**Automatic tag placer for bag sewing lines**

**Who and why**
- Mills and feed plants sew paper tags into bag tops by hand. The integrator who rebuilds one customer's line needs a floor-standing machine that brings one or two tags to the sewing head for every bag.

**What it must do**
- Feed from two separate tag stacks: either one alone, or both for the same bag.
- Tags: 57 x 146 mm to 140 x 318 mm, up to 0.3 mm thick and 10 g.
- 20 bags a minute, on conveyors running at 12 to 20 m/min.
- 20 minutes between refills; one stack is refilled while the other keeps feeding.

**Fit to the line**
- Sewing infeed 1,300 to 1,650 mm above the floor, and up to 20° off square to either side. Set by hand at changeover.
- The conveyor frame keeps feet out: release tags at least 200 mm beyond the machine's own feet.
- Parked, set square and at its lowest: at most 1,500 long, 700 wide, 1,750 mm high.
- At most 180 kg, lifted by one hook.
- Stable at every setting; the floor may be drilled.

**Site**
- 115 V single phase, 200 W. Air at 5.5 to 6.2 bar, at most 250 L/min.
- Dusty hall; electrics to IP 54.
- The line gives run, bag-coming and speed signals, and has a stop loop.

**Safety**
- Drives and in-running nips guarded against fingers.
- Any stop, ours or the line's, removes drive power and air. Reset alone must not start motion.

**Business**
- 40 machines a year. Build cost below $15,000.
- We machine, cut, fold, weld, paint and assemble in house. Suppliers offer castings, mouldings, extrusions, plating, heat treatment and standard automation parts.

**Design reasoning**

**What the brief turns into**

Twenty bags a minute leaves 3.0 s for two tags. A tag weighs 0.1 N, so the forces come from pulling it off the stack, from moving the machine's own parts, and from people leaning on it. I take 300 N down on the tip as the abuse load, and the full 180 kg on the height adjustment.

**1. Carry the tags on belts, not on a long arm**

From stacks to sewing head is about 0.9 m. An arm placing two tags would cover it four times in 3 s, averaging 1.2 m/s before any time for gripping, across an occupied line. Instead, two short pickers hand the tags to a pair of belts in a slim boom. Several tags can then be on their way at once.

**2. Swing each tag a quarter turn**

- Each picker turns about an upright axis 133 mm from the centre plane. Its cup lips sit at radius 131 mm, so they end 2 mm short of the plane.
- A 140 mm tag has its corner at √(131² + 70²) = 148.5 mm. It clears the stack but crosses the centre plane by 15.5 mm, so the pickers take turns.
- A 76 mm stroke takes the lips to the stack, 73 mm away, and presses the bellows 3 mm.
- Both motions have only two positions. Servo axes would add four drives for nothing; air cylinders and end stops serve the cost aim.
- Turning needs about 0.007 kg m² x 44 rad/s² = 0.3 N m. The vane actuator gives 6.5 N m, and throttles set its speed.
- The advance cylinder has a 20 mm bore and a 10 mm rod: 236 mm² x 0.55 MPa = 130 N back, and 173 N out.
- Two 30 mm cups hold the tag. A third port serves short tags.

**3. Give up one tag at a time**

Spring-steel fingers reach 3 mm past each guide and hold back the second tag, while an air jet loosens the edges. The jets have their own regulator, set to 2 bar.

A full stack is 159 mm, or 530 tags: 5.3 kg x 9.81 x 0.3 friction = 16 N to push. The pusher has a 16 mm bore: 201 mm² x 0.35 MPa = 70 N, of which an estimated 33 N reaches the stack. A toggle valve vents each pusher for refilling.

**4. Grip a 57 mm tag all the way**

Sprung pinch rollers along the boom would need many moving arms. I use eleven rollers, ten of them fixed and one on an entry gate, 54.5 mm apart, that push the belts alternately 1 mm past the centre line. A 57 mm tag always spans one. At about 33 N of belt tension, each of the nine inner bends, 0.074 rad, squeezes with 2.4 N.

At the entry, two air-driven gates open 20 mm to admit the tag, then shut the belts on it.

Two plates, 6 mm apart, run beneath the belts from the nose to the first fixed roller, with the tag hanging between them. Under the drive pulleys alone, they would leave eight of the ten fixed rollers and the nose pulleys open to fingers from below. They end 9 mm ahead of where the widest tag swings in.

**5. Drive both belts from one motor at the boom's root**

- Two motors could drift apart and skew the tag. One chain drives one shaft, and a pair of 28-tooth gears turns the other the opposite way.
- The drive pulleys are near the tip, so they pull the tag-carrying run taut. The 4 kg motor stays at the root; at the pulleys it would add 4.05 x 9.81 x 0.604 = 24 N m of overhang.
- At 113 rpm and 26 mm belt radius the belts run at 0.31 m/s. An inverter matches them to the conveyor.
- Drag is an estimated 5 N a belt: 10 N x 0.026 m = 0.26 N m, against 4.4 N m rated.

**6. Make the boom stiff by its webs**

The boom is a 10 mm steel plate with 4 mm webs, 126 mm deep at the root. The weakest place is 66 mm behind the webs' front ends, where they are only 20 mm deep: 300 N x 322 mm / 1,500 mm³ = 64 MPa, well below the yield of S235. Two dowels and four screws fix it, so it returns to its place after transport.

**7. Telescope the column**

A fixed mast tall enough for the top setting would break the parked height. A 101.6 mm square tube slides over an 88.9 mm post instead, with 457 mm of travel.

At full lift the tubes overlap by only 74 mm. A guide tube inside the post puts the acetal glides 197 mm apart. The 300 N lean acts 747 mm from the jack, giving 224 N m: 1.1 kN on the glides instead of at least 3.0 kN. The glides are screws, set to each pair of tubes as delivered, so stock tube will do.

A hand-wound jack with a self-locking Tr16x4 screw needs no brake. At full lift, 532 mm of screw with an 11.5 mm core buckles at 6.3 kN, against 1.8 kN of weight and 0.3 kN of lean. Each turn lifts 0.8 mm; at 20% efficiency the wheel takes 1.1 N m, or 26 N at its handle. The price is 571 turns for full travel.

**8. Swivel the head, not the machine**

A spindle in two 6205 bearings gives ±25°. An acetal arc pad ahead of it bears the nose-heavy head, and a lever locks it. Cabinet, valves and air set ride on the rising column, so the tubes and cables to the head flex only for swivel and picker motion. The cabinet, behind the column, also counterweights the boom.

**9. Stop everything together**

The stop button, two emergency stops and the line's loop act on one safety relay. The stop button has a break contact in each of the relay's two channels; wired to the controller alone, it would leave the contactor closed. The relay drops the motor's contactor and vents the air. Reset only closes the relay; start brings the air back softly, then the cups go home before the pickers turn.

**Making 40 a year**

- *Base, column parts, portal, boom:* S235 plate, bar and tube, laser-cut or sawn, folded where needed, welded and powder coated. No patterns or moulds to pay for.
- *Carrier and bearing plates:* laser-cut 6061 aluminium. Bearing seats and spigot holes are bored in one set-up per plate, so that the shafts stand parallel.
- *Drive shafts and gears:* C45; the shafts are turned and ground, the gears turned and hobbed.
- *Pulleys:* turned aluminium. *Rollers:* turned acetal, running directly on steel sleeves.
- *Magazines and picker brackets:* sawn bar and laser-cut aluminium, drilled and tapped.
- *Guards:* folded 1.5 mm DC01; 3 mm aluminium under the belts; clear polycarbonate round the chain.
- *Dowelled joints:* one reamed hole and one slot, or a slot in each portal foot, so that mating parts are made separately.
- *Bought:* jack, cylinders, actuators, valves, motor, chain, belts, bearings, cabinet and controls.

**Assembly and service**

1. Weld and coat the frames. Fit the feet, then set the post in its socket.
2. Fit jack and glides to the column, lower it over the post, set the lock's thrust screws and pin the jack's screw.
3. Add swivel and deck, then magazines, portal and pickers.
4. Build the carrier on the bench. Each belt goes on with its drive and nose pulleys and is stretched by its take-up. Then the hangers are screwed on from below, and the plates beneath the belts go on their posts.
5. Hang the carrier under the boom, fit chain and guards, and bolt the boom to the portal.
6. Fit the cabinet's brackets, then air set, valves and cabinet; run tubes and cables with slack for the full swivel.

The motor slides in slots to take up chain wear. The cabinet door opens with its wiring connected.

**Check against the brief**

| Target | Verdict |
|---|---|
| One or two tags, from two stacks | Met; each picker works alone or in turn |
| Tag sizes, 10 g | Met by the settings of guides, floor, pushers and cups: the guides set 57 to 140 mm, and the floor travels 177 mm for the 172 mm between lengths; feeding to be tested |
| 20 bags/min | To be tested. Turn with its ramps 0.46 + gate 0.10 + belt clearing 0.70 + gate 0.10 = 1.36 s a tag at 12 m/min; two take 2.7 of 3.0 s |
| 12 to 20 m/min | Met, at about 39 to 65 Hz; the line's run, bag-coming and speed signals reach the controller by its socket |
| 20 min between refills | Met: 530 tags last 26 min |
| Refill while running | Open: tags go in through a narrow gap behind the top bar, but so can a hand, so venting a pusher must also cut its picker's air |
| Infeed 1,300 to 1,650 mm | Met: belt centre 1,248 to 1,705 mm |
| 20° off square | Met: 25° |
| 200 mm beyond the feet | Met: 235 mm at 20° |
| Parked size | Met: about 1,350 x 630 x 1,570 mm |
| 180 kg, one hook | About 140 kg estimated, to be weighed; the M12 eye is rated 340 kg. Level hang to be tested |
| Stability | Needs floor anchors when raised; their pull, and the studs' hold in the pads, are to be worked out. Estimated tipping angle 14° lowered, 9° raised and swivelled; the foot pads have anchor holes |
| 115 V, 200 W | To be tested: 60 W at the shaft and 60 W at 24 V leave 80 W for losses |
| Air | Estimated 200 L/min, to be tested |
| IP 54 | To be tested as assembled |
| Guarding | Partly missed. Chain and gears are closed in, and plates close the belts from below, from the nose to the first fixed roller. But the belts' mouth is open from below, the nose is open above the plates, in front and on the far side, and from below beside them, within reach of the drive pulleys, each plate has a 12 mm slot for its take-up's screw, and the pickers swing unguarded. Before release, an interlocked guard must enclose the pickers and the belts' mouth, and a front guard must close the nose round the tag, on the far side and beside the plates, and clear the sewing head; their shapes, doors and switches are to be worked out. A finger passes a 12 mm slot, so a cover that moves with each take-up's screw must close it. The refilling gap lets a hand through to the cups, so venting a pusher must also cut the air to its own picker, by valves that are to be worked out; finger reach, also from that gap to the other picker and past the slots' covers, and the tags' passage between the plates are then to be tested |
| Stops | Met by the wiring, to be proved on each machine: the stop button, the emergency stops and the line's loop each open both channels of the safety relay, which cuts power and air |
| $15,000 | Not costed; parts and shop hours are to be priced before release. Air axes, a hand-wound lift, welded plate and bought units serve it |

Other weak spots: the gap behind each picker's tool plate is open and closes with 130 N, or 146 N at 6.2 bar; the pickers' guard must keep hands out of it too. Stopped pickers go limp; how far they coast is to be tested. The gates have no position switches, so a failed hand-over shows only at the tag sensor; switches must be added. The chain idler has only 21° of wrap, less than one tooth, where three are usual; it must be moved to gain wrap, or give way to a plain sliding shoe. The model still lacks the interlocked guard, the nose's front guard, the covers of the take-ups' slots, the gates' switches, the change to the idler and the cut-off of a picker's air when its pusher is vented.

design.py (build123d, millimetres) builds the pieces and their assembly, and ends with product, the parts list, where each made piece names the folder of its shop programs. Its other words: bodies: what moves as one, the first standing still; joins: how the copies of a body hold; joints: a tree, each at 0 in the pose drawn; stops: copies that meet at the end of a range; couples: gears, screws, belts and cables; cables: drawn only; order: each copy with the way it comes from, and how far; show: about six seconds of the product at work; yearly: how many are made in a year; spec: the ratings, loads, sizes and flows of such a product; drives: what moves each axis; tools: tool points with their payload. Part 1 of 6:

FILE: design.py
"""Dual tag placer: two air-driven pickers feed paper tags from their magazines into a belt carrier, on a pedestal that lifts and swivels."""

import math
from functools import cache, wraps
from itertools import pairwise

from build123d import *


SIDES = NEAR, FAR = -1, 1  # the handwheel is on the near side
NAME = {NEAR: "near", FAR: "far"}
X, Y, Z = Vector(1, 0, 0), Vector(0, 1, 0), Vector(0, 0, 1)
PITCH = {3: 0.5, 4: 0.7, 5: 0.8, 6: 1, 8: 1.25, 10: 1.5, 12: 1.75}
CLEAR = {3: 3.4, 4: 4.5, 5: 5.5, 6: 6.6, 8: 9, 10: 11}
BREAK = 0.5  # chamfer on turned edges and seats
PLATE, HEAVY, SHEET, BASE_T, BOOM_T = 6, 12, 1.5, 4, 10  # stock thicknesses
PLATE_BEND = 8
WELD_GAP = 0.05
DOWEL_L, PIN_FIT = 20, 0.02  # an ISO 2338 dowel is this much tight in one piece and loose in the other
SLOT_FIT, SLOT_SLIDE = 0.05, 1  # the second dowel of a joint stands in a slot, so that the pitches need not agree
G18 = 9.7, 8, 0.907  # G1/8 port: diameter, length, pitch

# Base
LEG, LEG_Y, LEG_Z = 25, 206.5, 88
FRONT_LEG_X, REAR_LEG_X, REAR_LEG_TOP = -491, 220, 214
TRAY_Z, TRAY_TOP, WALL_Y, REAR_WALL_X = 94, 171, 201, 215
KNEE_X, KNEE_Z, SLOPE, BEAM = -313, 242, 30, 77  # the knee lies on the top plate's underside
TOP_T, TOP_DROP, FORK_Y, CROSS_S = 6, 92, 111, 66
GUSSET_TOP, HORN_TOP = 206, 210
FLOOR_TOP = TRAY_Z + BASE_T
STUD, PAD_D, PAD_H, STUD_TOP = 12, 80, 14, 116

# Column
TUBE, TUBE_WALL, POST, POST_WALL, TUBE_R = 101.6, 4, 88.9, 4.76, 9.5  # 4 and 3.5 inch square tube
CORE, CORE_WALL, CORE_R, CORE_Z = 70, 2, 5, FLOOR_TOP + 8  # square tube inside the post
CORE_FOOT, CORE_FOOT_T, CORE_FOOT_WALL = 74, 20, 12
FACE = TUBE / 2
SOCKET_TOP, COLUMN_Z, COLUMN_TOP, POST_TOP = 250, 251, 788, 782
LIFT = 457
SOCKET_BOLT_Z, LOCK_Z, BOSS_D, BOSS_L = 228, 278, 22, 12
SOCKET_BOLTS = -Y, Y, X
GLIDE, GLIDE_L, GLIDE_PITCH, GLIDE_KEY, GLIDE_PLAY = 12, 8, 1, 5, 0.05  # screws that are set to the tubes as delivered
GLIDE_TIGHT = 0.2  # over the nominal pitch diameter: the acetal grips in its hole like a lock nut's insert
FACES = X, Y, -X, -Y
GLIDE_TOP_Z, GLIDE_FOOT_Z, POST_TRACK, CORE_TRACK = POST_TOP - 12, CORE_Z + CORE_FOOT_T / 2, 26, 13
POST_GLIDES = [(f, s * POST_TRACK, GLIDE_TOP_Z) for f in FACES for s in SIDES]
SOCKET_FOOT_Z = FLOOR_TOP + 12  # brass thrust screws, not the acetal glides, bear the socket's bolts and the lift lock
SOCKET_THRUSTS = [(f, s * POST_TRACK, z) for f in FACES for z in (SOCKET_FOOT_Z, *[SOCKET_BOLT_Z] * (f not in SOCKET_BOLTS)) for s in SIDES]
LOCK_THRUSTS = [(Y, s * POST_TRACK, LOCK_Z - 16) for s in SIDES] + [(Y, 0, LOCK_Z + 30)]  # below and above the lock
CORE_GLIDES = [(f, s * CORE_TRACK, GLIDE_FOOT_Z) for f in FACES for s in SIDES]
KEY_FACES, KEY_HOLE, TOP_KEY_LIFT, FOOT_KEY_LIFT = (X, Y), 7, 25, 170  # at these lifts a key reaches the glides from outside
STRAP_PAD_T, STRAP_PAD_HALF, STRAP_PAD_LEAD = 10, 41, 30  # welded pads, so that no screw enters the column
MOUNT_PAD_W, MOUNT_PAD_H, MOUNT_PAD_EDGE, MOUNT_SCREW_X = 76, 36, 8, 30

# Screw jack
JACK_X, WORM_X, WORM_Z, JACK_PIN_Z, JACK_H = -99, -122, 263, 188, 58
JACK_LEAD, JACK_RATIO = 4, 5  # Tr16x4
SHELF_Z, SHELF_FRONT, SHELF_Y, SHELF_TOP, SHELF_BOLT_Z = 285, -138, 50, 362, 330
SHELF_PAD_T, SHELF_PAD_Z, SHELF_BOLT_Y = 10, 300, 16
JACK_BOLTS = [(x, s * 41) for x in (-9, 9) for s in SIDES]
GUARD_TUBE_TOP, LUG_T, FORK_W = 766, 8, 18
WHEEL_D, WHEEL_Y, WHEEL_ANGLE, WORM_SHAFT = 102, -50, 210, 10
LEVER_STUD = 20

# Swivel
SWIVEL, LOCK_R, QUADRANT_R = 25, 127, 140
CAP_L, CAP_W = 114, 164
CAP_BOLTS = [(x, y) for x in (-38, 38) for y in (-66, 66)]
LOWER_QUADRANT_Z = COLUMN_TOP + HEAVY
HOUSING_Z = LOWER_QUADRANT_Z + PLATE
SWIVEL_GAP = 36
UPPER_QUADRANT_Z = HOUSING_Z + SWIVEL_GAP
HOUSING_D, HOUSING_FLANGE, HOUSING_BODY, HOUSING_UP, HOUSING_DOWN = 104, 10, 64, 20, 56
HOUSING_BOLTS = [(x, y) for x in (-31, 31) for y in (-31, 31)]
SPINDLE_BOLTS = [(x, y) for x in (-18, 18) for y in (-18, 18)]
SPINDLE_FLANGE, SPINDLE_PILOT, END_PLAY = 72, 20, 0.2
BIG, MEDIUM, SMALL = (25, 52, 15, 33.6), (12, 28, 8, 17.1), (8, 16, 5, 10.6)  # bearings 6205, 6001, 688: bore, outside, width, inner ring
SEAT_TIGHT = 0.015  # outer rings are pressed in against a shoulder, N7
JOURNAL_SLIP = 0.02  # the inner rings of swivel and pulleys slide on with retaining compound, so that no press goes through the balls
ARC_IN, ARC_OUT, ARC_ANGLE = 91, 116, 42
ARC_SCREWS = [(-100, -26), (-100, 26)]

# Deck and portal
DECK_Z = UPPER_QUADRANT_Z + PLATE
DECK_TOP = DECK_Z + HEAVY
DECK_FRONT, DECK_REAR, DECK_Y = -103, 102, 286
FOOT_T, FOOT_W = 10, 38
PORTAL_Z = DECK_TOP + FOOT_T
PORTAL, PORTAL_R, PORTAL_X, PORTAL_Y, PORTAL_TOP, POST_CAP_T = 32, 5, -76, 267, 1505, 3
PORTAL_FRONT = PORTAL_X - PORTAL / 2
PORTAL_BOLTS_X = PORTAL_X, 86
PORTAL_DOWEL_X = 30
PORTAL_DOWELS = [(PORTAL_DOWEL_X, s * PORTAL_Y) for s in SIDES]
BRACE, BRACE_W, BRACE_Y = 160, 54, 274
TAB_L, TAB_H, TAB_Z, TAB_BOLT_Y, TAB_BOLT_PITCH = 73, 78, 1056, 193, 50
BOOM_Z = 1378
BOOM_H = PORTAL_TOP - BOOM_Z
BOOM_BOLTS = [(y, z) for y in (-102, 102) for z in (15, BOOM_H - 15)]
BOOM_DOWELS, WEB_T = [(s * 60, BOOM_H / 2) for s in SIDES], 4
EYE_X, EYE_Z, EYE_L = -46, 1502, 76
STOP_BOX, STOP_BOX_H, STOP_BOX_Y, STOP_BOX_SEAT, STOP_BOX_SCREWS = 68, 53, -150, 7, [(-26, -26), (26, 26)]  # behind the crossbeam

# Boom and carrier: x runs from the motor's axis
MOTOR_X, MOTOR, GEARHEAD_H, MOTOR_H, MOTOR_SHAFT = -168, 90, 65, 182, 15
MOTOR_BOLTS = [(x, y) for x in (-36.8, 36.8) for y in (-36.8, 36.8)]  # M6 on a 104 circle
MOTOR_SLIDE, MOTOR_SLOT, MOTOR_PILOT = (-1, 10), 7.2, 34  # the motor slides back to take up 22 mm of chain, more than two links
BOOM_ROOT, BOOM_Y, WEB_TIP, NOSE = PORTAL_FRONT - 2 * BOOM_T - MOTOR_X, 77, -420, -676.5
BOOM_TOP, NOSE_Z = BOOM_Z + BOOM_T, BOOM_Z + BOOM_T / 2
NOSE_REAR, NOSE_TIP_Y, NOSE_CORNER, NOSE_Y, NOSE_GAP = -606, 34, 44.5, 86.5, 2  # the inside of the nose guard; the plates fill it to within the gap
CARRIER_Z, CARRIER_T, CARRIER_Y, CARRIER_REAR = 1283, 20, 78, 78
CARRIER_TOP = CARRIER_Z + CARRIER_T
POCKETS, POCKET_W, POCKET_DEPTH = [[(x, s * 36) for x in ends] for s in SIDES for ends in ((-414, -172), (-108, 10))], 32, 16  # blind, so that no finger reaches the chain; a guard post stands between them
HANGER_D, HANGER_Y = 19, 64
HANGERS = [(x, s * HANGER_Y) for x in (-305, -59) for s in SIDES]
SPACERS = [(-548, s * HANGER_Y) for s in SIDES]
BEARING_PLATE_Z, UPPER_SPACER_D = 1330, 16
SPIGOT, SPIGOT_L, SPIGOT_PLAY = 12, 4, 0.02  # in holes that are bored with the bearing seats
MODULE, TEETH, BACKLASH, GEAR_FACE = 2, 28, 0.15, 12
DRIVE_X, DRIVE_Y = -604, MODULE * TEETH / 2
SHAFTS = [(DRIVE_X, s * DRIVE_Y) for s in SIDES]
SHAFT_TOP, FLAT = 1375, 0.6
CHAIN_Z, CHAIN_PITCH, SPROCKET_TEETH = 1361, 9.525, 15  # ANSI 35
SPROCKET_R = CHAIN_PITCH / 2 / math.sin(math.pi / SPROCKET_TEETH)
IDLER, TENSIONER_L, TENSIONER_T, STANDOFF_H = (-412, -30), 48, 10, 24
TENSIONER_PIVOT = IDLER[0] - TENSIONER_L, IDLER[1]
PULLEY_Z, PULLEY_H, PULLEY_RIM, BELT_H = 1239, 19, 1.5, 15
CROWN, FLARE, TRACK_R = 0.2, 15, 1  # of a pulley's track: its rise, the lean of its flanges and their root radius
BELT_CORE, BELT_FOAM, SQUEEZE = 2, 1.5, 0.5  # each nip presses the foam cover of each belt in by so much
BELT_T, BELT_STRETCH = BELT_CORE + BELT_FOAM, 0.05
ROLLER_R, DRIVE_R = 10, DRIVE_Y - BELT_T + SQUEEZE
BELT_Y = ROLLER_R + BELT_T
NIP_Y, AXLE_D = BELT_Y - SQUEEZE, 16
NOSE_PULLEY_X, GATE_X, WEAVE, WEAVE_PITCH = -647, 47, 1, 54.5  # the narrowest tag always spans at least one roller
WEAVE_ROLLERS = [(GATE_X - k * WEAVE_PITCH, NEAR if k % 2 else FAR) for k in range(11, 0, -1)]  # each bends both belts past the centre line; the last opens with the near gate
SNUB = -564, 36  # the pulleys that wrap the belts round the drive pulleys
TAKE_UP, TAKE_UP_SLOT = (-524, 44), (30, 66)  # the pulleys that tension the belts, and the ends of their slots
ENTRY = 86, 39  # the pulleys that hold the mouth of the belts open
PULLEYS = {(name, s): (x, s * y) for name, (x, y) in (("nose", (NOSE_PULLEY_X, NIP_Y)), ("entry", ENTRY), ("snub", SNUB), ("take-up", TAKE_UP), ("gate", (GATE_X, NIP_Y))) for s in SIDES}
NOSE_PULLEYS, ENTRY_PULLEYS, SNUBS, TAKE_UPS, GATE_PULLEYS = ([PULLEYS[name, s] for s in SIDES] for name, side in PULLEYS if side == NEAR)
TAKE_UP_SLOTS = [[(TAKE_UP[0], s * y) for y in TAKE_UP_SLOT] for s in SIDES]
*ROLLERS, MOUTH_ROLLER = [(x, s * (BELT_Y - WEAVE)) for x, s in WEAVE_ROLLERS]
NIP_GUARD_Z, NIP_GUARD_T, TAG_SLOT, GUARD_POST_D = 1231.5, 3, 6, 12  # plates under the belts, with a slot between them for the tag
GUARD_POSTS = {s: [(x, s * y) for x, y in ((-594, 66), (-566, 66), (-442, 36), (-140, 36))] for s in SIDES}  # the rear ones stand inside the belt's loop
SET_SCREW_Z = {"pulley": 1265, "gear": 1322, "sprocket": CHAIN_Z + 8}
EYE_CABLE, EYE_HOLE = (-612, -67), 12  # an M8 plug passes
GATE_Y, GATE_STROKE, GATE_L, GATE_W, GATE_H = 81, 20, 49, 58, 26
GATE_SCREWS = [(x, y) for x in (-10, -38) for y in (-11, 11)]
GATE_FACE, GATE_AXLE, HOLDER_SCREW_Y, HOLDER_Z = 13, GATE_Y - NIP_Y - GATE_STROKE, 21, 1261
DIVIDER_X, DIVIDER_NECK, DIVIDER_ANGLE, DIVIDER_SCREWS = 126, 10, 30, (14, 40)
WINDOW_T, GUARD_FRONT, GUARD_REAR, GUARD_Y, GUARD_Z, GUARD_STEP = 3, -603, 8, 90, 1206, 1277
GUARD_SCREWS_X, NOTCH_SCREW_X, SCREW_LINE_Z = (-581, -536, -171, -15), -382, CARRIER_Z + CARRIER_T / 2
GUARD_CUT_X, GUARD_CUT_Z = -578, 1230
CHAIN_GUARD_T, CHAIN_GUARD_SCREW_Y, CHAIN_GUARD_SCREW_Z, GUARD_BLOCK, GUARD_BLOCK_H, GUARD_BLOCK_Y = 2, 18, 11, 12, 20, 38
GUARD_BLOCK_X = BOOM_ROOT - CHAIN_GUARD_T - GUARD_BLOCK / 2
GUARD_BLOCK_SCREWS = [(GUARD_BLOCK_X, s * (GUARD_BLOCK_Y - 8)) for s in SIDES]
NOSE_SCREWS_Y = -22, 3
SENSOR_X, SENSOR_Y, SENSOR_Z, SENSOR_SCREWS = -606, -45, 1183, [(-558, -61), (-533, -61)]
TAG_EYE, TAG_EYE_T, TAG_EYE_PITCH = (-485, 46), 11, 25  # inside the far guard
TAG_EYE_SCREWS = [(TAG_EYE[0] + s * TAG_EYE_PITCH / 2, TAG_EYE[1]) for s in SIDES]

# Pickers: x runs from the turn axis toward the cups
PICKER_X, PICKER_Y, TURN = -134, 133, 90
ROTARY, ROTARY_Z, ROTARY_FOOT, ROTARY_BARREL, ROTARY_CAP, ROTARY_SHAFT = 64, 1007, 33, 47, 18, 12
ROTARY_H, ROTARY_BORE = ROTARY_FOOT + ROTARY_BARREL + ROTARY_CAP, 50
ROTARY_PORTS = ROTARY_FOOT - 9, ROTARY_H - 9
ROTARY_SCREWS = [(y, z) for y in (-24, 24) for z in ROTARY_PORTS]
ROTARY_TIES = [(x, y) for x in (-23, 23) for y in (-23, 23)]
LEVER_Z, LEVER_H, MAGNET_R = 6.5, 5, 15  # the stop lever on the shaft's tail carries a magnet over the switches
PICKER_PLATE_T = 10
HUB_D, HUB_Z, HUB_H, HUB_SCREWS = 36, 1107, 16, [(x, y) for x in (-8.5, 8.5) for y in (-8.5, 8.5)]
HUB_DOWELS = [(s * 13, 0) for s in SIDES]
KEY, KEYWAY = 4, ROTARY_SHAFT / 2 + 1.8  # DIN 6885
CRADLE_Z, CRADLE_T, CRADLE_SCREWS_Y = HUB_Z + HUB_H, 10, (-29, 0, 29)
CYLINDER_Z, CYLINDER_D, CYLINDER_REAR, CYLINDER_FRONT, CYLINDER_CAP, BARREL_D = 1181, 76, -86, 47, 18, 56
BORE, PISTON_ROD, GUIDE_ROD, GUIDE_ROD_Y = 20, 10, 8, 20  # at line pressure it draws back with less than 150 N
CYLINDER_SCREWS, TIE_ROD_R, TIE_ROD_ANGLE = [(y, z) for y in (-23, 23) for z in (-24, 24)], 32.5, -20
ADVANCE, ADVANCED = 76, {NEAR: 40, FAR: 0}
TOOL_X, TOOL_T, SPACER_L, CUP_BAR_T, CUP_BAR_W, CUP_SCREW_Y = 56, 10, 26, 20, 38, 13
CUP_BAR_X = TOOL_X + TOOL_T + SPACER_L
CUP_BAR_Z, CUP_BAR_TOP, CUPS_Z, SPARE_PORT_Z, CUP_D, CUP_L = 1083, 1206, (1102, 1185), 1143, 30, 19
BLAST_Z, BLAST_T, BLAST_W, BLAST_H, BLAST_PORT, BLAST_SCREWS = 1140, 19, 24, 71, 10, (28, 63)
RIVET_NUT_D = 7  # M5
NOZZLE_D, NOZZLE_R, NOZZLE_RUNS, NOZZLE_BENDS = 6, 20, (35, 84, 19), (30, 60)  # the tip blows along the front of the stack, into the edges of the first tags

# Magazines
FRAME_X, FRAME_Z, FRAME_TOP, FRAME_Y, BAR = 82, 913, 1293, 232, 25
TOP_BAR_W, TOP_BAR_T, BOTTOM_BAR_W, CENTRE_W = 100, 20, 50, 50
TOP_SCREWS = [(BAR - 6.5, TOP_BAR_T - 5.5), (6.5, 5.5)]
BOTTOM_SCREWS = [(BAR - 6.5, BAR - 6.5), (6.5, 6.5)]
CENTRE_SCREW_Y, STAND_SCREW_Y, STAND_SCREWS_Z = 14, 16, (1066, 1168)
UPRIGHT_SLOT = 1052, 1243
STAND_FRONT, STAND_W, STAND_TOP, STAND_BACK_T = -58, 102, 1205, 8
STAND_BOLTS = [(x, y) for x in (-44, 32) for y in (-38, 38)]
STAND_DOWELS = [(-6, s * 38) for s in SIDES]
TAG_MIN, TAG_SET, TAG_MAX = 57, 102, 140  # tag widths
GUIDE_X, GUIDE_L, GUIDE_H, GUIDE_KNOBS, STRIPPER_SCREW_Z, STRIPPER_T = 70, 180, 50, (47, 93, 157), 15, 0.5
GUIDE_SIDE_HOLE = 18, 12
GUIDE_TRAVEL = (TAG_MIN + BAR) / 2, (TAG_MAX + BAR) / 2
TAG_FLOOR_Z, TAG_FLOOR_T, SLIDE_H, SLIDE_SLOT_Y = 1018, 3, 206, 29
BOX_Z, BOX_L, BOX_H, BOX_BAR_Z, BOX_BAR_W = 1134, 260, 136, 53.5, 57
BOX_X, BOX_Y = FRAME_X + BAR, FRAME_Y + BOX_BAR_W
BOX_SCREWS_X = 42, 146, 250
RAIL_SCREWS, END_SCREWS = [(x, 0) for x in BOX_SCREWS_X], [(40, 17), (40, 34)]
PUSH, CARRIAGE_X, CARRIAGE_L, ARM_T, ARM_SCREWS = 160, 20, 50, 10, [(32, 67), (58, 67)]
PADDLE_X, PADDLE_T, PADDLE_W, PADDLE_SCREW_Y = GUIDE_X + 2, 3, 50, 6  # at the stroke's end its leaf stands 1 past the guides
LEAF_H, LEAF_Z, LEAF_SCREW_Y, LEAF_SCREW_Z, LEAF_SLOT = 138, TAG_FLOOR_Z + TAG_FLOOR_T + 5, 18, 130, (-22, 88)
PUSHED_BACK, BOX_COVER_T, BOX_COVER_SCREW_Y = 5, 2, 40

# Air set and valves
AIR_Z, AIR_D, AIR_H = 541.5, 74, 73
AIR_MODULES = -173, -112, -38, 38, 116, 194  # shut-off, filter, regulator, branch, regulator
REGULATORS_X, AIR_SCREW_Z, GAUGE_Z = (0, 155), 28, 11
AIR_SCREWS = [(s * MOUNT_SCREW_X, AIR_SCREW_Z) for s in SIDES]
VALVES, VALVE_PITCH, VALVE_END, VALVE_Z, VALVE_FRONT, VALVE_REAR, VALVE_W = 9, 27, 36, 501.5, -100, 95, 58
VALVE_END_W, VALVE_PORTS_Y, VALVE_COILS_X = 76, (22, 44), (40, -35)
MAIN_THREAD, MAIN_TUBE = (13.2, 9, 1.337), 8  # G1/4, from the branch block to the valves
VALVE_SCREWS = [(x, z) for x in (-88, 84) for z in (-86, 58)]
VALVE_BOLT_Z = 172
VALVE_PLATE_BOLTS = [(s * MOUNT_SCREW_X, way * VALVE_BOLT_Z) for s in SIDES for way in SIDES]

# Cabinet: x runs from its back wall
CABINET, CABINET_D, CABINET_X, CABINET_Z, CABINET_FOOT_T = 508, 203, 259, 552, 3
CABINET_BOLTS = [(y, z) for z in (-269, 269) for y in (-180, 180)]
YOKE_X = CABINET_X - CABINET_FOOT_T - PLATE
STRAP, ARM_Z, ARM_BOLTS_X, STRAP_KNEE_X = 25, 715, (-18, 26), 66
STAY_Z = CABINET_Z + CABINET_BOLTS[0][1]
PANEL_X, PANEL_T, PANEL_SCREWS = 13.5, 4, [(y, z) for y in (-215, 215) for z in (-215, 215)]
COVER_T, RIM, COVER_OPEN, LATCH_Y = 2, 26, 120, -205  # the cover is a door
HINGE, HINGES_Z, KNUCKLE_D, KNUCKLE_H = (CABINET_D + 6, CABINET / 2 - 1), (-170, 170), 10, 20
RAILS_Z, RAIL_SCREW_Y, RAIL_H = (110, -70), 190, 7.5
PANEL_WINDOW_Y, PANEL_WINDOW_Z, PANEL_BAR = 170, 195, 50  # lightening, which leaves a bar behind each rail
DECK_EARTH, COLUMN_EARTHS_Z = (80, 60), (660, 690)
EARTH_BOSS, WALL_EARTH, BACK_EARTH, COVER_EARTH = 5, (90, -215), (100, 100), (110, 20)  # bare bosses on box and cover
CONTROLS = {"stop": (-170, 180), "reset": (-105, 180), "start": (-45, 180), "lamp": (15, 180), NEAR: (75, 180), FAR: (130, 180), "keypad": (-60, 80)}  # on the cover
GLANDS = {"stop": (150, 225), "motor": (150, 190), "sensors": (150, 140), "valves": (150, -10), NEAR: (150, 90), FAR: (150, 50)}  # in the far wall
WALL_PARTS = {"line": (110, -60), "switch": (110, -115), "mains": (110, -170)}
ENTRIES = GLANDS | WALL_PARTS
SENSOR_BOX, SENSOR_BOX_SCREW, DECK_HOLE, DECK_HOLE_D = (-30, 175), 42, (-10, 110), 16  # under the deck
WIRE_X = CABINET_X + 140
COIL_X, COIL_R, COIL_TOP, COIL_DROP, TUBE_PAIR = -714, 50, BOOM_TOP + 20, 1.3, 6.2
TIE_W, TIE_T, CABLE_TIES_Z = 2.5, 0.8, (1260, 1115, 935)


# Features. Each piece keeps a note of its stock, holes and threads for the shop.
NOTES = []


def piece(make):
    @wraps(make)
    @cache
    def build():
        NOTES.append(build.notes)
        part = make()
        NOTES.pop()
        return part

    build.notes = {"holes": [], "threads": []}
    return build


def polar(r, angle, centre=(0, 0)):
    return centre[0] + r * math.cos(math.radians(angle)), centre[1] + r * math.sin(math.radians(angle))


def mirrored(half):
    """An outline from its half on the + side of the first coordinate."""
    return [*half, *((-a, *rest) for a, *rest in reversed(half))]


def both_sides(half):
    """An outline from its half on the + side of the second coordinate."""
    return [*half, *((a, -b, *rest) for a, b, *rest in reversed(half))]


def midway(plane, thickness):
    return plane.offset(-thickness / 2)


def wire(steps):
    """A closed wire through points; a step of three points is an arc."""
    steps = [[Vector(*p) for p in step] for step in steps]
    edges = [Edge.make_three_point_arc(*step) for step in steps if len(step) == 3]
    edges += [Edge.make_line(a[-1], b[0]) for a, b in pairwise([*steps, steps[0]]) if (a[-1] - b[0]).length > 1e-6]
    return Wire(edges)


def region(steps, mode=Mode.ADD):
    face = Face(wire(steps))
    add(face if face.normal_at().Z > 0 else -face, mode=mode)


def outline(corners, mode=Mode.ADD):
    """A polygon; a corner's third number is its radius."""
    steps = []
    for before, corner, after in zip([corners[-1], *corners], corners, [*corners[1:], corners[0]]):
        at = Vector(*corner[:2])
        if len(corner) == 2:
            steps.append([at])
            continue
        a, b, r = (Vector(*before[:2]) - at).normalized(), (Vector(*after[:2]) - at).normalized(), corner[2]
        half = math.acos(a.dot(b)) / 2
        steps.append([at + a * (r / math.tan(half)), at + (a + b).normalized() * (r / math.sin(half) - r), at + b * (r / math.tan(half))])
    region(steps, mode)


def rectangle(a0, a1, b0, b1, r=0, mode=Mode.ADD):
    outline([(a, b, r) if r else (a, b) for a, b in ((a0, b0), (a1, b0), (a1, b1), (a0, b1))], mode)


def circles(centres, d, mode=Mode.SUBTRACT):
    with Locations(*centres):
        Circle(d / 2, mode=mode)


def slot(a, b, width, mode=Mode.SUBTRACT):
    a, b = Vector(*a), Vector(*b)
    with Locations((a + b) / 2):
        SlotCenterToCenter((b - a).length, width, rotation=math.degrees(math.atan2((b - a).Y, (b - a).X)), mode=mode)


def plate(sketch, thickness):
    """A flat cut from plate."""
    NOTES[-1].update(blank=sketch.sketch_local, plane=sketch.workplanes[0], thickness=thickness)
    extrude(amount=thickness, dir=sketch.workplanes[0].z_dir)


class Fold:
    """A sheet bent about parallel lines. The path is its underside, with sharp corners; the metal lies to the left."""

    def __init__(self, path, thickness, radius):
        self.path, self.thickness, self.radius = path, thickness, radius
        self.k = 0.38 if radius <= thickness else 0.43 if radius <= 3 * thickness else 0.5
        self.lengths = [math.dist(a, b) for a, b in pairwise(path)]
        self.headings = [math.degrees(math.atan2(b[1] - a[1], b[0] - a[0])) for a, b in pairwise(path)]
        self.angles = [(b - a + 180) % 360 - 180 for a, b in pairwise(self.headings)]
        self.starts, self.zones = [0], []
        for length, angle in zip(self.lengths, self.angles):
            setback = (radius + thickness * (angle > 0)) * math.tan(math.radians(abs(angle)) / 2)
            begin = self.starts[-1] + length - setback
            self.zones.append((begin, begin + math.radians(abs(angle)) * (radius + self.k * thickness)))
            self.starts.append(self.zones[-1][1] - setback)
        self.length = self.starts[-1] + self.lengths[-1]

    def along(self, leg, distance):
        """Where a point of a leg lies in the flat; a negative distance counts from the leg's end."""
        return self.starts[leg] + distance + self.lengths[leg] * (distance < 0)

    def place(self, leg):
        return Pos(self.path[leg][0], 0, self.path[leg][1]) * Rot(0, -self.headings[leg], 0) * Pos(-self.starts[leg], 0, 0)


def folded(sketch, fold, plane=Plane.XY):
    """Bends a flat blank; the fold's path lies along the plane's x and z."""
    NOTES[-1].update(blank=sketch.sketch_local, plane=plane, thickness=fold.thickness, fold=fold)
    blank, t, solids = sketch.sketch_local.faces()[0], fold.thickness, []
    strip = lambda a, b: Compound(blank.intersect(Face(wire([[(a, -2000)], [(b, -2000)], [(b, 2000)], [(a, 2000)]])))).faces()
    ends = [-1, *(u for zone in fold.zones for u in zone), fold.length + 1]
    for leg in range(len(fold.lengths)):
        solids += [fold.place(leg) * Solid.extrude(face, Z * t) for face in strip(*ends[2 * leg : 2 * leg + 2])]
    for leg, ((begin, end), angle) in enumerate(zip(fold.zones, fold.angles)):
        axis = Axis((begin, 0, t + fold.radius), -Y) if angle > 0 else Axis((begin, 0, -fold.radius), Y)
        for box in (face.bounding_box() for face in strip(begin, end)):
            section = Face(wire([[(begin, y, z)] for y, z in ((box.min.Y, 0), (box.max.Y, 0), (box.max.Y, t), (box.min.Y, t))]))
            solids.append(fold.place(leg) * Solid.revolve(section, abs(angle), axis))
    add([plane.location * solid for solid in solids])


def bar(axis, start, end, centre=(0, 0, 0), **section):
    """A sawn length of stock: w lies along the axis after this one, h along the third."""
    NOTES[-1].update(bar={"axis": axis, "centre": list(centre), "section": section, "from": start, "to": end})
    along, across = {"X": (X, Y), "Y": (Y, Z), "Z": (Z, X)}[axis]
    with BuildSketch(Plane(Vector(*centre) + along * start, across, along)) as s:
        if section["type"] == "hex":
            RegularPolygon(section["af"] / 2, 6, major_radius=False)
        else:
            w, h, r = section["w"] / 2, section["h"] / 2, section.get("r", 0)
            rectangle(-w, w, -h, h, r)
            if wall := section.get("wall"):
                rectangle(wall - w, w - wall, wall - h, h - wall, r - wall, Mode.SUBTRACT)
    extrude(s.sketch, amount=end - start, dir=along)


def broken(steps):
    """A turned contour from (radius, z) corners; a corner's third number is its chamfer."""
    out = []
    for before, corner, after in zip([steps[-1], *steps], steps, [*steps[1:], steps[0]]):
        at = Vector(*corner[:2])
        ends = [at + (Vector(*p[:2]) - at).normalized() * corner[2] for p in (before, after)] if len(corner) == 3 else [at]
        out += [(round(p.X, 4), round(p.Y, 4)) for p in ends]
    return out


def turned(steps, at=(0, 0, 0), along=Z, mode=Mode.ADD):
    """Revolves a contour that runs from the bottom face, up the outside, and down the inside."""
    contour = broken(steps)
    NOTES[-1].setdefault("contour", contour)
    face = Face(wire([[(r, 0, z)] for r, z in contour]))
    add(Plane(Vector(*at), z_dir=along).location * Solid.revolve(face, 360, Axis.Z), mode=mode)


def block(x0, x1, y0, y1, z0, z1, r=0, about=Axis.Z, mode=Mode.ADD):
    solid = Solid.make_box(x1 - x0, y1 - y0, z1 - z0, Plane((x0, y0, z0)))
    add(solid.fillet(r, solid.edges().filter_by(about)) if r else solid, mode=mode)


def rods(starts, along, d, length, mode=Mode.ADD):
    add([Solid.make_cylinder(d / 2, length, Plane(Vector(*at), z_dir=along)) for at in starts], mode=mode)


def rod(start, along, d, length, mode=Mode.ADD):
    rods([start], along, d, length, mode)


def hexagon(start, along, flats, length, mode=Mode.ADD):
    face = Face(wire([[polar(flats / math.sqrt(3), a)] for a in range(0, 360, 60)]))
    add(Plane(Vector(*start), z_dir=along).location * Solid.extrude(face, Z * length), mode=mode)


def drill(starts, along, d, depth, blind=False, **more):
    """Drilled holes; a blind one ends in the drill's point."""
    for at in starts:
        NOTES[-1]["holes"].append({"at": tuple(Vector(*at)), "along": tuple(along), "d": d, "depth": depth, "blind": blind, **more})
        if blind:
            turned([(0, 0), (d / 2, 0), (d / 2, depth), (0, depth + 0.3 * d)], at, along, Mode.SUBTRACT)
        if sink := more.get("countersink"):
            turned([(0, 0), (sink / 2, 0), (0, sink / 2)], at, along, Mode.SUBTRACT)
    if not blind:
        rods(starts, along, d, depth, Mode.SUBTRACT)


def ream(starts, along, d, depth):
    """Reamed through holes with a lead-in."""
    drill(starts, along, round(d - 0.2, 1), depth, ream=d, countersink=round(d) + 2 * BREAK)
    rods(starts, along, d, depth, Mode.SUBTRACT)


def dowel_slot(at, along, run, d, depth):
    """A milled slot whose flanks take a dowel."""
    NOTES[-1]["slot"] = [tuple(Vector(*at) + run * (way * SLOT_SLIDE)) for way in SIDES], d + SLOT_FIT, depth
    with BuildSketch(Plane(Vector(*at), run, along)) as s:
        slot((-SLOT_SLIDE, 0), (SLOT_SLIDE, 0), d + SLOT_FIT, Mode.ADD)
    extrude(s.sketch, amount=depth, dir=along, mode=Mode.SUBTRACT)


def thread(at, along, d, length, pitch=None, male=False):
    NOTES[-1]["threads"].append({"male": male, "d": d, "pitch": pitch or PITCH[d], "from": tuple(Vector(*at)), "to": tuple(Vector(*at) + along * length)})


def port(starts, along, d, depth, pitch=None):
    """A plain thread at its major diameter."""
    rods(starts, along, d, depth, Mode.SUBTRACT)
    for at in starts:
        thread(at, along, d, depth, pitch)


def tap(starts, along, d, depth, blind=False, pitch=None):
    """Tapped holes; a blind one is drilled three pitches deeper."""
    pitch = pitch or PITCH[d]
    drill(starts, along, round(d - pitch + 0.01, 1), depth + 3 * pitch * blind, blind, tap=d, tap_depth=depth, pitch=pitch)
    port(starts, along, d, depth, pitch)


def stud(at, along, d, length, pitch=None):
    rod(at, along, d, length)
    thread(at, along, d, length, pitch, male=True)


def level(points, z):
    return [(x, y, z) for x, y in points]


def facing_x(points, x):
    return [(x, y, z) for y, z in points]


def facing_y(points, y):
    return [(x, y, z) for x, z in points]


def on_tube(face, across, z, half):
    """A point on a face of a square tube."""
    return face * half + Z.cross(face) * across + Z * z


def aimed(at, along, across=None):
    """The place that puts a piece's z along a direction."""
    return Plane(origin=Vector(*at), x_dir=across, z_dir=along).location


def loop(wheels, grow=0.0):
    """The way of a belt round wheels (x, y, radius): a positive radius turns left. Gives each wheel's centre, radius and two angles."""
    wheels = [(x, y, r + grow) for x, y, r in wheels]
    headings = [math.degrees(math.atan2(b[1] - a[1], b[0] - a[0]) - math.asin((b[2] - a[2]) / math.dist(a[:2], b[:2]))) for a, b in pairwise([*wheels, wheels[0]])]
    arcs = []
    for (x, y, r), enter, leave in zip(wheels, [headings[-1], *headings], headings):
        sweep = math.copysign((math.copysign(1, r) * (leave - enter) + 5) % 360 - 5, r)
        arcs.append(((x, y), r, enter - 90, enter - 90 + sweep))
    return arcs


def loop_steps(wheels, grow=0.0):
    return [[polar(r, t, c) for t in ((a, (a + b) / 2, b) if abs(b - a) > 3 else [(a + b) / 2])] for c, r, a, b in loop(wheels, grow)]


# The base: a welded tray with two raised toes
def knee(down, out=0):
    """A point of the side view, measured from the knee down the slope and out of it."""
    return polar(out, 90 - SLOPE, polar(down, -SLOPE))


def slope_at(z, out=0):
    """The x at which a line along the slope reaches a height."""
    return KNEE_X + (out + (KNEE_Z - z) * math.cos(math.radians(SLOPE))) / math.sin(math.radians(SLOPE))


TOE_UNDER = TRAY_TOP + 1
TOE_BACK = FRONT_LEG_X + LEG / 2
LEG_WALL_START, LEG_WALL_END = (TOE_BACK + 0.5, LEG_Y - LEG / 2), (KNEE_X - 4, FORK_Y + 3)


@piece
def make_side_plate():
    rear = REAR_LEG_X - LEG / 2
    corners = [(TOE_BACK, FLOOR_TOP), (TOE_BACK + 17, FLOOR_TOP, 10), (TOE_BACK + 40, TOE_UNDER, 10), (slope_at(TOE_UNDER, -BEAM), TOE_UNDER, 10),
               (slope_at(TRAY_Z, -BEAM), TRAY_Z, 12), (rear, TRAY_Z), (rear, HORN_TOP), (rear - 14, HORN_TOP, 6), (rear - 54, TRAY_TOP, 6),
               (slope_at(TRAY_TOP), TRAY_TOP), (KNEE_X, KNEE_Z, 12), (TOE_BACK, KNEE_Z)]
    with BuildPart() as p:
        with BuildSketch(midway(Plane.XZ, BASE_T)) as s:
            outline([(x, z - TRAY_Z, *r) for x, z, *r in corners])
        plate(s, BASE_T)
    return p.part


@piece
def make_base_top():
    toe, low = FRONT_LEG_X - LEG / 2 - KNEE_X, slope_at(KNEE_Z - TOP_DROP) - KNEE_X
    end = -BASE_T / 2 - KNEE_X
    fold = Fold([(toe, 0), (0, 0), (low, -TOP_DROP), (end, -TOP_DROP)], TOP_T, 12)
    rim, inside = fold.along(1, (KNEE_Z - TRAY_TOP) / math.sin(math.radians(SLOPE))), WALL_Y - WELD_GAP
    notch, hug = fold.along(2, -(FACE - BASE_T / 2 + WELD_GAP)), FACE + WELD_GAP
    with BuildPart() as p:
        with BuildSketch(mode=Mode.PRIVATE) as s:
            outline(both_sides([(fold.along(1, CROSS_S - 2), FORK_Y, 3), (fold.along(0, -8), FORK_Y), (0, LEG_Y - LEG / 2, 3), (0, LEG_Y + LEG / 2, 4),
                                (fold.along(1, 8), LEG_Y + LEG / 2), (rim, WALL_Y + BASE_T), (rim, inside), (fold.length, inside), (fold.length, hug), (notch, hug, TUBE_R)]))
        folded(s, fold)
    return p.part


@piece
def make_base_floor():
    start = Vector(*knee(CROSS_S + BASE_T, -BEAM)) + Vector(KNEE_X, KNEE_Z - TRAY_Z)
    fold = Fold([(start.X, start.Y), (slope_at(TRAY_Z, -BEAM), 0), (REAR_WALL_X, 0)], BASE_T, PLATE_BEND)
    step, inside, leg = fold.along(1, REAR_LEG_X - LEG / 2 - REAR_WALL_X - 0.5), WALL_Y, LEG_Y - LEG / 2 - 0.5
    with BuildPart() as p:
        with BuildSketch(mode=Mode.PRIVATE) as s:
            outline(both_sides([(0, inside), (step, inside), (step, leg), (fold.length, leg)]))
            circles([(fold.along(1, -REAR_WALL_X), 0)], 20)  # drain under the socket
            rectangle(fold.along(1, 30), fold.along(1, -REAR_WALL_X - FACE - 15), 30 - WALL_Y, WALL_Y - 30, 20, Mode.SUBTRACT)  # for the welder's torch
        folded(s, fold)
    return p.part


@piece
def make_leg_wall():
    with BuildPart() as p:
        with BuildSketch(midway(Plane.XZ, BASE_T)) as s:
            rectangle(0, round(math.dist(LEG_WALL_START, LEG_WALL_END)), TOE_UNDER - KNEE_Z, 0)
        plate(s, BASE_T)
    return p.part


@piece
def make_knee_cheek():
    front = LEG_WALL_END[0] + 3 - KNEE_X
    low = Vector(*knee(CROSS_S, -BEAM))
    with BuildPart() as p:
        with BuildSketch(midway(Plane.XZ, BASE_T)) as s:
            outline([(front, low.Y + (low.X - front) * math.tan(math.radians(SLOPE))), (low.X, low.Y), knee(CROSS_S), knee(5), (front, -1)])
        plate(s, BASE_T)
    return p.part


@piece
def make_cross_wall():
    with BuildPart() as p:
        with BuildSketch(Plane.YZ) as s:
            rectangle(-WALL_Y, WALL_Y, -BEAM, 0)
        plate(s, BASE_T)
    return p.part


@piece
def make_rear_wall():
    end, high, horn = LEG_Y - LEG / 2, TRAY_TOP - TRAY_Z, HORN_TOP - TRAY_Z
    with BuildPart() as p:
        with BuildSketch(Plane.YZ) as s:
            outline(mirrored([(end, 0), (end, horn), (end - 14, horn, 6), (end - 54, high, 6)]))
        plate(s, BASE_T)
    return p.part


def leg(top):
    with BuildPart() as p:
        bar("Z", 0, top - LEG_Z, type="rect", w=LEG, h=LEG, r=4)
        tap([(0, 0, 0)], Z, STUD, 36, blind=True)
    return p.part


@piece
def make_front_leg():
    return leg(KNEE_Z)


@piece
def make_rear_leg():
    return leg(REAR_LEG_TOP)


def gusset(reach):
    with BuildPart() as p:
        with BuildSketch(midway(Plane.XZ, BASE_T)) as s:
            outline([(8, 0), (reach - 8, 0), (reach, 8), (reach, TRAY_TOP - FLOOR_TOP), (0, GUSSET_TOP - FLOOR_TOP), (0, 8)])
        plate(s, BASE_T)
    return p.part


@piece
def make_side_gusset():
    return gusset(WALL_Y - FACE)


@piece
def make_rear_gusset():
    return gusset(REAR_WALL_X - FACE)


LUG_Z = KNEE_Z - TOP_DROP + TOP_T


@piece
def make_jack_lug():
    pin, back = JACK_PIN_Z - LUG_Z, -FACE - JACK_X
    with BuildPart() as p:
        with BuildSketch(midway(Plane.XZ, LUG_T)) as s:
            outline([(-11, 0), (back - 6, 0), (back, 6), (back, pin + 10), (-11, pin + 10, 6)])
        plate(s, LUG_T)
        drill([(0, -LUG_T / 2, pin)], Y, 6.2, LUG_T)
    return p.part


@piece
def make_socket():
    with BuildPart() as p:
        bar("Z", 0, SOCKET_TOP - FLOOR_TOP, type="box", w=TUBE, h=TUBE, wall=TUBE_WALL, r=TUBE_R)
        for face in SOCKET_BOLTS:
            drill([on_tube(face, 0, SOCKET_BOLT_Z - FLOOR_TOP, FACE)], -face, CLEAR[10], TUBE_WALL)
        key_holes(POST_TRACK, SOCKET_FOOT_Z - FLOOR_TOP, FACE, TUBE_WALL)  # to set the post's foot tight
    return p.part


def sleeve(d, length):
    turned([(0, 0), (d / 2, 0, BREAK), (d / 2, length, BREAK), (0, length)])


@piece
def make_screw_boss():
    with BuildPart() as p:
        sleeve(BOSS_D, BOSS_L)
        tap([(0, 0, BOSS_L)], -Z, 10, BOSS_L)
    return p.part


@piece
def make_foot_pad():
    with BuildPart() as p:
        turned([(0, 0), (PAD_D / 2, 0, 1), (PAD_D / 2 - 2, 9, 1.5), (14, PAD_H), (0, PAD_H)])
        rod((0, 0, 7), Z, STUD, PAD_H, Mode.SUBTRACT)
        rods([(-27, 0, 0), (27, 0, 0)], Z, 9, PAD_H, Mode.SUBTRACT)  # for anchor screws
    return p.part


@piece
def make_foot_stud():
    with BuildPart() as p:
        rod((0, 0, 7), Z, STUD, 15)
        hexagon((0, 0, PAD_H), Z, 13, 8)
        stud((0, 0, PAD_H + 8), Z, STUD, STUD_TOP - PAD_H - 8)
    return p.part


# The column: an outer tube that rides on the glides in the post's top. A guide tube's foot runs inside the post, so that at full lift the glides still lie 197 apart
def glide_holes(glides, half, wall, bottom):
    for face, across, z in glides:
        tap([on_tube(face, across, z - bottom, half)], -face, GLIDE, wall, pitch=GLIDE_PITCH)


def key_holes(track, z, half, wall):
    for face in KEY_FACES:
        drill([on_tube(face, side * track, z, half) for side in SIDES], -face, KEY_HOLE, wall)


@piece
def make_inner_post():
    with BuildPart() as p:
        bar("Z", 0, POST_TOP - FLOOR_TOP, type="box", w=POST, h=POST, wall=POST_WALL, r=TUBE_R)
        glide_holes(POST_GLIDES + SOCKET_THRUSTS, POST / 2, POST_WALL, FLOOR_TOP)
        key_holes(CORE_TRACK, GLIDE_FOOT_Z + FOOT_KEY_LIFT - FLOOR_TOP, POST / 2, POST_WALL)
    return p.part


@piece
def make_guide_tube():
    with BuildPart() as p:
        bar("Z", 0, COLUMN_TOP - CORE_Z - CORE_FOOT_T, type="box", w=CORE, h=CORE, wall=CORE_WALL, r=CORE_R)
    return p.part


@piece
def make_guide_foot():
    inside = CORE_FOOT - 2 * CORE_FOOT_WALL
    with BuildPart() as p:
        with BuildSketch() as s:
            RectangleRounded(CORE_FOOT, CORE_FOOT, 6)
            RectangleRounded(inside, inside, 5, mode=Mode.SUBTRACT)
        plate(s, CORE_FOOT_T)
        glide_holes(CORE_GLIDES, CORE_FOOT / 2, CORE_FOOT_WALL, CORE_Z)
    return p.part


@piece
def make_strap_pad():  # its slanted rear end leads the cabinet's fork on
    slant = STRAP_PAD_T * math.tan(math.radians(STRAP_PAD_LEAD))
    with BuildPart() as p:
        bar("X", -STRAP_PAD_HALF, STRAP_PAD_HALF + slant, (0, STRAP_PAD_T / 2, 0), type="rect", w=STRAP_PAD_T, h=STRAP)
        split(bisect_by=Plane((STRAP_PAD_HALF, STRAP_PAD_T / 2, 0), z_dir=(*polar(1, STRAP_PAD_LEAD), 0)), keep=Keep.BOTTOM)
        tap([(x, STRAP_PAD_T, 0) for x in ARM_BOLTS_X], -Y, 8, STRAP_PAD_T)
    return p.part


@piece
def make_mount_pad():  # under the air set and the valve plate
    with BuildPart() as p:
        with BuildSketch() as s:
            rectangle(-MOUNT_PAD_W / 2, MOUNT_PAD_W / 2, MOUNT_PAD_EDGE - MOUNT_PAD_H, MOUNT_PAD_EDGE, 3)
        plate(s, PLATE)
        tap([(side * MOUNT_SCREW_X, 0, PLATE) for side in SIDES], -Z, 5, PLATE)
    return p.part


def setting_screw():  # a key fits from either end
    with BuildPart() as p:
        sleeve(GLIDE, GLIDE_L)
        thread((0, 0, 0), Z, GLIDE, GLIDE_L, GLIDE_PITCH, male=True)
        drill([(0, 0, GLIDE_L)], -Z, GLIDE_KEY, GLIDE_L)
        hexagon((0, 0, 0), Z, GLIDE_KEY + 0.1, GLIDE_L, Mode.SUBTRACT)
    return p.part


@piece
def make_glide_screw():  # its thread is cut tight, so that it stays as set
    return setting_screw()


@piece
def make_thrust_screw():  # set with thread lock
    return setting_screw()


@piece
def make_outer_column():
    with BuildPart() as p:
        bar("Z", 0, COLUMN_TOP - COLUMN_Z, type="box", w=TUBE, h=TUBE, wall=TUBE_WALL, r=TUBE_R)
        glide_holes(LOCK_THRUSTS, FACE, TUBE_WALL, COLUMN_Z)
        key_holes(POST_TRACK, GLIDE_TOP_Z - TOP_KEY_LIFT - COLUMN_Z, FACE, TUBE_WALL)
        drill([(0, -FACE, LOCK_Z - COLUMN_Z)], Y, CLEAR[10], TUBE_WALL)
        tap([(FACE, 0, z - COLUMN_Z) for z in COLUMN_EARTHS_Z], -X, 4, TUBE_WALL)  # midway between the glides' tracks
    return p.part


@piece
def make_column_cap():
    with BuildPart() as p:
        with BuildSketch() as s:
            RectangleRounded(CAP_L, CAP_W, 6)
            circles([(0, 0)], HOUSING_BODY + 1)
        plate(s, HEAVY)
        drill(level(CAP_BOLTS, HEAVY), -Z, CLEAR[10], HEAVY)
        tap(level(HOUSING_BOLTS, HEAVY), -Z, 8, HEAVY)
    return p.part


@piece
def make_shelf_pad():
    with BuildPart() as p:
        with BuildSketch(Plane.YZ) as s:
            rectangle(-38, 38, 0, 114, 3)
        plate(s, SHELF_PAD_T)
        tap([(0, side * SHELF_BOLT_Y, SHELF_BOLT_Z - SHELF_PAD_Z) for side in SIDES], X, 8, SHELF_PAD_T)
    return p.part


@piece
def make_jack_shelf():
    back = -FACE - SHELF_PAD_T - JACK_X
    fold = Fold([(SHELF_FRONT - JACK_X, 0), (back, 0), (back, SHELF_TOP - SHELF_Z)], PLATE, PLATE_BEND)
    axis = fold.along(0, JACK_X - SHELF_FRONT)
    with BuildPart() as p:
        with BuildSketch(mode=Mode.PRIVATE) as s:
            rectangle(0, fold.length, -SHELF_Y, SHELF_Y, 4)
            circles([(axis, 0)], 28)
            circles([(axis + x, y) for x, y in JACK_BOLTS], CLEAR[6])
            circles([(fold.along(1, SHELF_BOLT_Z - SHELF_Z), side * SHELF_BOLT_Y) for side in SIDES], CLEAR[8])
        folded(s, fold)
    return p.part


# The jack hangs upside down under the shelf: its origin is the middle of its flange
WORM_AT = WORM_X - JACK_X, 0, WORM_Z - SHELF_Z
TUBE_THREAD = 27, 7, 1.5  # diameter, length, pitch
WHEEL_TOP = -TUBE_THREAD[1] - 0.2

@piece
def make_jack_housing():
    x, _, z = WORM_AT
    with BuildPart() as p:
        turned([(0, -JACK_H), (22, -JACK_H, 1), (22, -52), (28, -52, 1), (28, -8), (0, -8)])
        block(-22, 25, -SHELF_Y, SHELF_Y, -8, 0, 8)
        turned([(0, -36), (17, -36, 2), (17, 36, 2), (0, 36)], WORM_AT, Y)
        turned([(0, -JACK_H), (8.5, -JACK_H), (8.5, -50), (12.03, -50), (12.03, z - 8.2), (16.5, z - 8.2), (16.5, z + 8.2), (12.03, z + 8.2), (12.03, 0), (0, 0)], mode=Mode.SUBTRACT)
        rod((x, -36, z), Y, WORM_SHAFT + 0.06, 72, Mode.SUBTRACT)
        rod((x, -16.1, z), Y, 15, 32.2, Mode.SUBTRACT)
        port(level(JACK_BOLTS, 0), -Z, 6, 8)
        port([(0, 0, 0)], -Z, *TUBE_THREAD)
    return p.part


@piece
def make_jack_tube():
    high = GUARD_TUBE_TOP - SHELF_Z
    with BuildPart() as p:
        turned([(0, 0), (13.5, 0), (13.5, high, 2), (0, high)])
        stud((0, 0, 0), -Z, *TUBE_THREAD)
        rod((0, 0, high - 3), -Z, 23, high + 10, Mode.SUBTRACT)
    return p.part


@piece
def make_jack_wheel():  # bronze worm wheel, threaded as the nut
    z = WORM_AT[2]
    with BuildPart() as p:
        turned([(8.05, -50), (12, -50), (12, z - 8), (15.5, z - 8), (15.5, z + 8), (12, z + 8), (12, WHEEL_TOP), (8.05, WHEEL_TOP)])
    return p.part


@piece
def make_jack_worm():  # its z runs out toward the handwheel
    r, end = WORM_SHAFT / 2, -WHEEL_Y + 21
    with BuildPart() as p:
        turned([(0, -54), (r, -54, BREAK), (r, -16), (7, -16), (7, 16), (r, 16), (r, end, BREAK), (0, end)])
        block(-r, FLAT - r, -r, r, -WHEEL_Y, end, mode=Mode.SUBTRACT)
    return p.part


@piece
def make_jack_screw():  # its origin is the middle of the pin; a collar ends the travel each way
    seat, collar = SHELF_Z - JACK_H - JACK_PIN_Z, SHELF_Z + WHEEL_TOP + LIFT - JACK_PIN_Z
    with BuildPart() as p:
        turned([(0, -9), (10, -9, 1), (10, seat - 6), (12, seat - 6), (12, seat), (8, seat), (8, collar), (10.5, collar), (10.5, collar + 8), (0, collar + 8)])
        block(-10, 10, -LUG_T / 2 - 0.2, LUG_T / 2 + 0.2, -9, 11, mode=Mode.SUBTRACT)
        for y in (-FORK_W / 2 - 2, FORK_W / 2):
            block(-10, 10, y, y + 2, -9, 18, mode=Mode.SUBTRACT)
        rod((0, -10, 0), Y, 6.2, 20, Mode.SUBTRACT)
    return p.part


@piece
def make_handwheel():
    rim = WHEEL_D / 2 - 7
    with BuildPart() as p:
        turned([(0, 0), (12, 0, 1), (12, 22, 2), (0, 22)])
        with Locations((0, 0, 16)):
            Torus(rim, 7)
        with BuildSketch(Plane.XY.offset(12)):
            with PolarLocations(rim / 2, 3):
                Rectangle(rim, 12)
        extrude(amount=7)
        turned([(0, 16), (5, 16), (5, 26), (4, 34), (8, 56), (8.5, 64), (6, 72), (0, 74)], (rim, 0, 0))
        rod((0, 0, 0), Z, WORM_SHAFT + 0.02, 22, Mode.SUBTRACT)
        port([(-12, 0, 5.5)], X, 5, 8)
    return p.part


@piece
def make_clamp_lever():
    with BuildPart() as p:
        with BuildSketch(midway(Plane.XZ, 10)):
            outline([(0, 13), (58, 33, 2), (56, 41, 2), (0, 27)])
        extrude(amount=10)
        turned([(0, 0), (8, 0), (8, 7), (9.5, 7), (9.5, 29, 3), (0, 29)])
        stud((0, 0, 0), -Z, 10, LEVER_STUD)
    return p.part


# The swivel
def quadrant():
    spread = math.degrees(math.asin(CAP_W / 2 / QUADRANT_R))
    region([[(CAP_L / 2, -CAP_W / 2)], [(CAP_L / 2, CAP_W / 2)], [polar(QUADRANT_R, 180 + a) for a in (-spread, 0, spread)]])
    circles(CAP_BOLTS, CLEAR[10])


@piece
def make_lower_quadrant():
    with BuildPart() as p:
        with BuildSketch() as s:
            quadrant()
            circles([(0, 0)], HOUSING_BODY + 0.4)
            circles(HOUSING_BOLTS, CLEAR[8])
            circles(ARC_SCREWS, CLEAR[6])
        plate(s, PLATE)
    return p.part


@piece
def make_upper_quadrant():
    half = CLEAR[10] / 2
    end = SWIVEL - math.degrees((half - 5) / LOCK_R)  # the slot's ends meet the lever's stud
    arc = lambda r, way: [polar(r, 180 + way * a) for a in (-end, 0, end)]
    tip = lambda a, way: [polar(half, a + way * t, polar(LOCK_R, a)) for t in (0, 90, 180)]
    with BuildPart() as p:
        with BuildSketch() as s:
            quadrant()
            circles([(0, 0)], SPINDLE_PILOT + 0.3)
            circles(SPINDLE_BOLTS, CLEAR[8])
            region([arc(LOCK_R + half, 1), tip(180 + end, 1), arc(LOCK_R - half, -1), tip(180 - end, -1)[::-1]], Mode.SUBTRACT)
        plate(s, PLATE)
    return p.part


@piece
def make_lock_sleeve():
    with BuildPart() as p:
        sleeve(HANGER_D, SWIVEL_GAP)
        tap([(0, 0, SWIVEL_GAP)], -Z, 10, 18, blind=True)
    return p.part


ARC_MIDDLE = -(ARC_IN + ARC_OUT) / 2


@piece
def make_arc_pad():  # it bears the nose-heavy head; its top is faced to suit the bearings
    arc = lambda r, way: [polar(r, 180 + way * a, (-ARC_MIDDLE, 0)) for a in (-ARC_ANGLE, 0, ARC_ANGLE)]
    with BuildPart() as p:
        with BuildSketch() as s:
            region([arc(ARC_OUT, 1), arc(ARC_IN, -1)])
        plate(s, SWIVEL_GAP)
        tap([(x - ARC_MIDDLE, y, 0) for x, y in ARC_SCREWS], Z, 6, 16, blind=True)
    return p.part


@piece
def make_swivel_housing():
    body, seat, width = HOUSING_BODY / 2, (BIG[1] - SEAT_TIGHT) / 2, BIG[2]
    with BuildPart() as p:
        turned([(seat, -HOUSING_DOWN, BREAK), (body, -HOUSING_DOWN, 1), (body, 0), (HOUSING_D / 2, 0, BREAK), (HOUSING_D / 2, HOUSING_FLANGE, BREAK), (body, HOUSING_FLANGE),
                (body, HOUSING_UP, 1), (seat, HOUSING_UP, BREAK), (seat, HOUSING_UP - width), (seat - 3, HOUSING_UP - width), (seat - 3, width - HOUSING_DOWN), (seat, width - HOUSING_DOWN)])
        drill(level(HOUSING_BOLTS, HOUSING_FLANGE), -Z, CLEAR[8], HOUSING_FLANGE)
    return p.part


SPINDLE_END = -HOUSING_DOWN - END_PLAY


@piece
def make_swivel_spindle():  # its origin is that of the housing
    journal, flange, pilot, under = (BIG[0] - JOURNAL_SLIP) / 2, SPINDLE_FLANGE / 2, SPINDLE_PILOT / 2, SWIVEL_GAP - HEAVY
    with BuildPart() as p:
        turned([(0, SPINDLE_END), (journal, SPINDLE_END, 1), (journal, HOUSING_UP), (journal + 3, HOUSING_UP), (journal + 3, under), (flange, under, BREAK),
                (flange, SWIVEL_GAP, BREAK), (pilot, SWIVEL_GAP), (pilot, SWIVEL_GAP + 14, 1), (0, SWIVEL_GAP + 14)])
        tap([(0, 0, SPINDLE_END)], Z, 8, 18, blind=True)
        tap(level(SPINDLE_BOLTS, SWIVEL_GAP), -Z, 8, HEAVY)
    return p.part


@piece
def make_spindle_washer():
    with BuildPart() as p:
        with BuildSketch() as s:
            Circle(16)
            circles([(0, 0)], CLEAR[8])
        plate(s, PLATE)
    return p.part


# Deck and portal
@piece
def make_deck():
    with BuildPart() as p:
        with BuildSketch() as s:
            rectangle(DECK_FRONT, DECK_REAR, -DECK_Y, DECK_Y, 3)
            circles([(0, 0)], SPINDLE_PILOT + 0.3)
            circles([DECK_HOLE], DECK_HOLE_D)
        plate(s, HEAVY)
        drill(level(SPINDLE_BOLTS, HEAVY), -Z, CLEAR[8], HEAVY, countersink=18)
        drill([(x, side * PORTAL_Y, HEAVY) for x in PORTAL_BOLTS_X for side in SIDES], -Z, CLEAR[8], HEAVY)
        tap(level(CAP_BOLTS, HEAVY), -Z, 10, HEAVY)
        tap(level(STAND_BOLTS, HEAVY), -Z, 8, HEAVY)
        ream(level(PORTAL_DOWELS + STAND_DOWELS, HEAVY), -Z, 6 - PIN_FIT, HEAVY)
        tap([(SENSOR_BOX[0] + side * SENSOR_BOX_SCREW, SENSOR_BOX[1], 0) for side in SIDES] + [(*DECK_EARTH, 0)], Z, 4, 7, blind=True)
    return p.part


@piece
def make_portal_foot():
    with BuildPart() as p:
        bar("X", DECK_FRONT, DECK_REAR, (0, 0, FOOT_T / 2), type="rect", w=FOOT_W, h=FOOT_T)
        tap([(x, 0, 0) for x in PORTAL_BOLTS_X], Z, 8, FOOT_T)
        dowel_slot((PORTAL_DOWEL_X, 0, 0), Z, Y, 6, FOOT_T)
    return p.part


@piece
def make_portal_post():
    with BuildPart() as p:
        bar("Z", 0, PORTAL_TOP - POST_CAP_T - PORTAL_Z, type="box", w=PORTAL, h=PORTAL, wall=3, r=PORTAL_R)
        drill([(0, -PORTAL / 2, BLAST_Z + z - PORTAL_Z) for z in BLAST_SCREWS], Y, RIVET_NUT_D, 3)
    return p.part


@piece
def make_rivet_nut():
    with BuildPart() as p:
        turned([(2.7, -12), (RIVET_NUT_D / 2, -12, 0.3), (RIVET_NUT_D / 2, 0), (2.7, 0)])
        rod((0, 0, -5), -Z, 6, 7)
        port([(0, 0, -5)], -Z, 5, 7)
    return p.part


@piece
def make_post_cap():
    with BuildPart() as p:
        with BuildSketch() as s:
            RectangleRounded(PORTAL, PORTAL, 5)
        plate(s, POST_CAP_T)
    return p.part


@piece
def make_portal_brace():
    with BuildPart() as p:
        with BuildSketch(midway(Plane.XZ, BOOM_T)) as s:
            outline([(BRACE - BRACE_W, 0), (BRACE, 0), (0, BRACE), (0, BRACE - BRACE_W)])
        plate(s, BOOM_T)
    return p.part
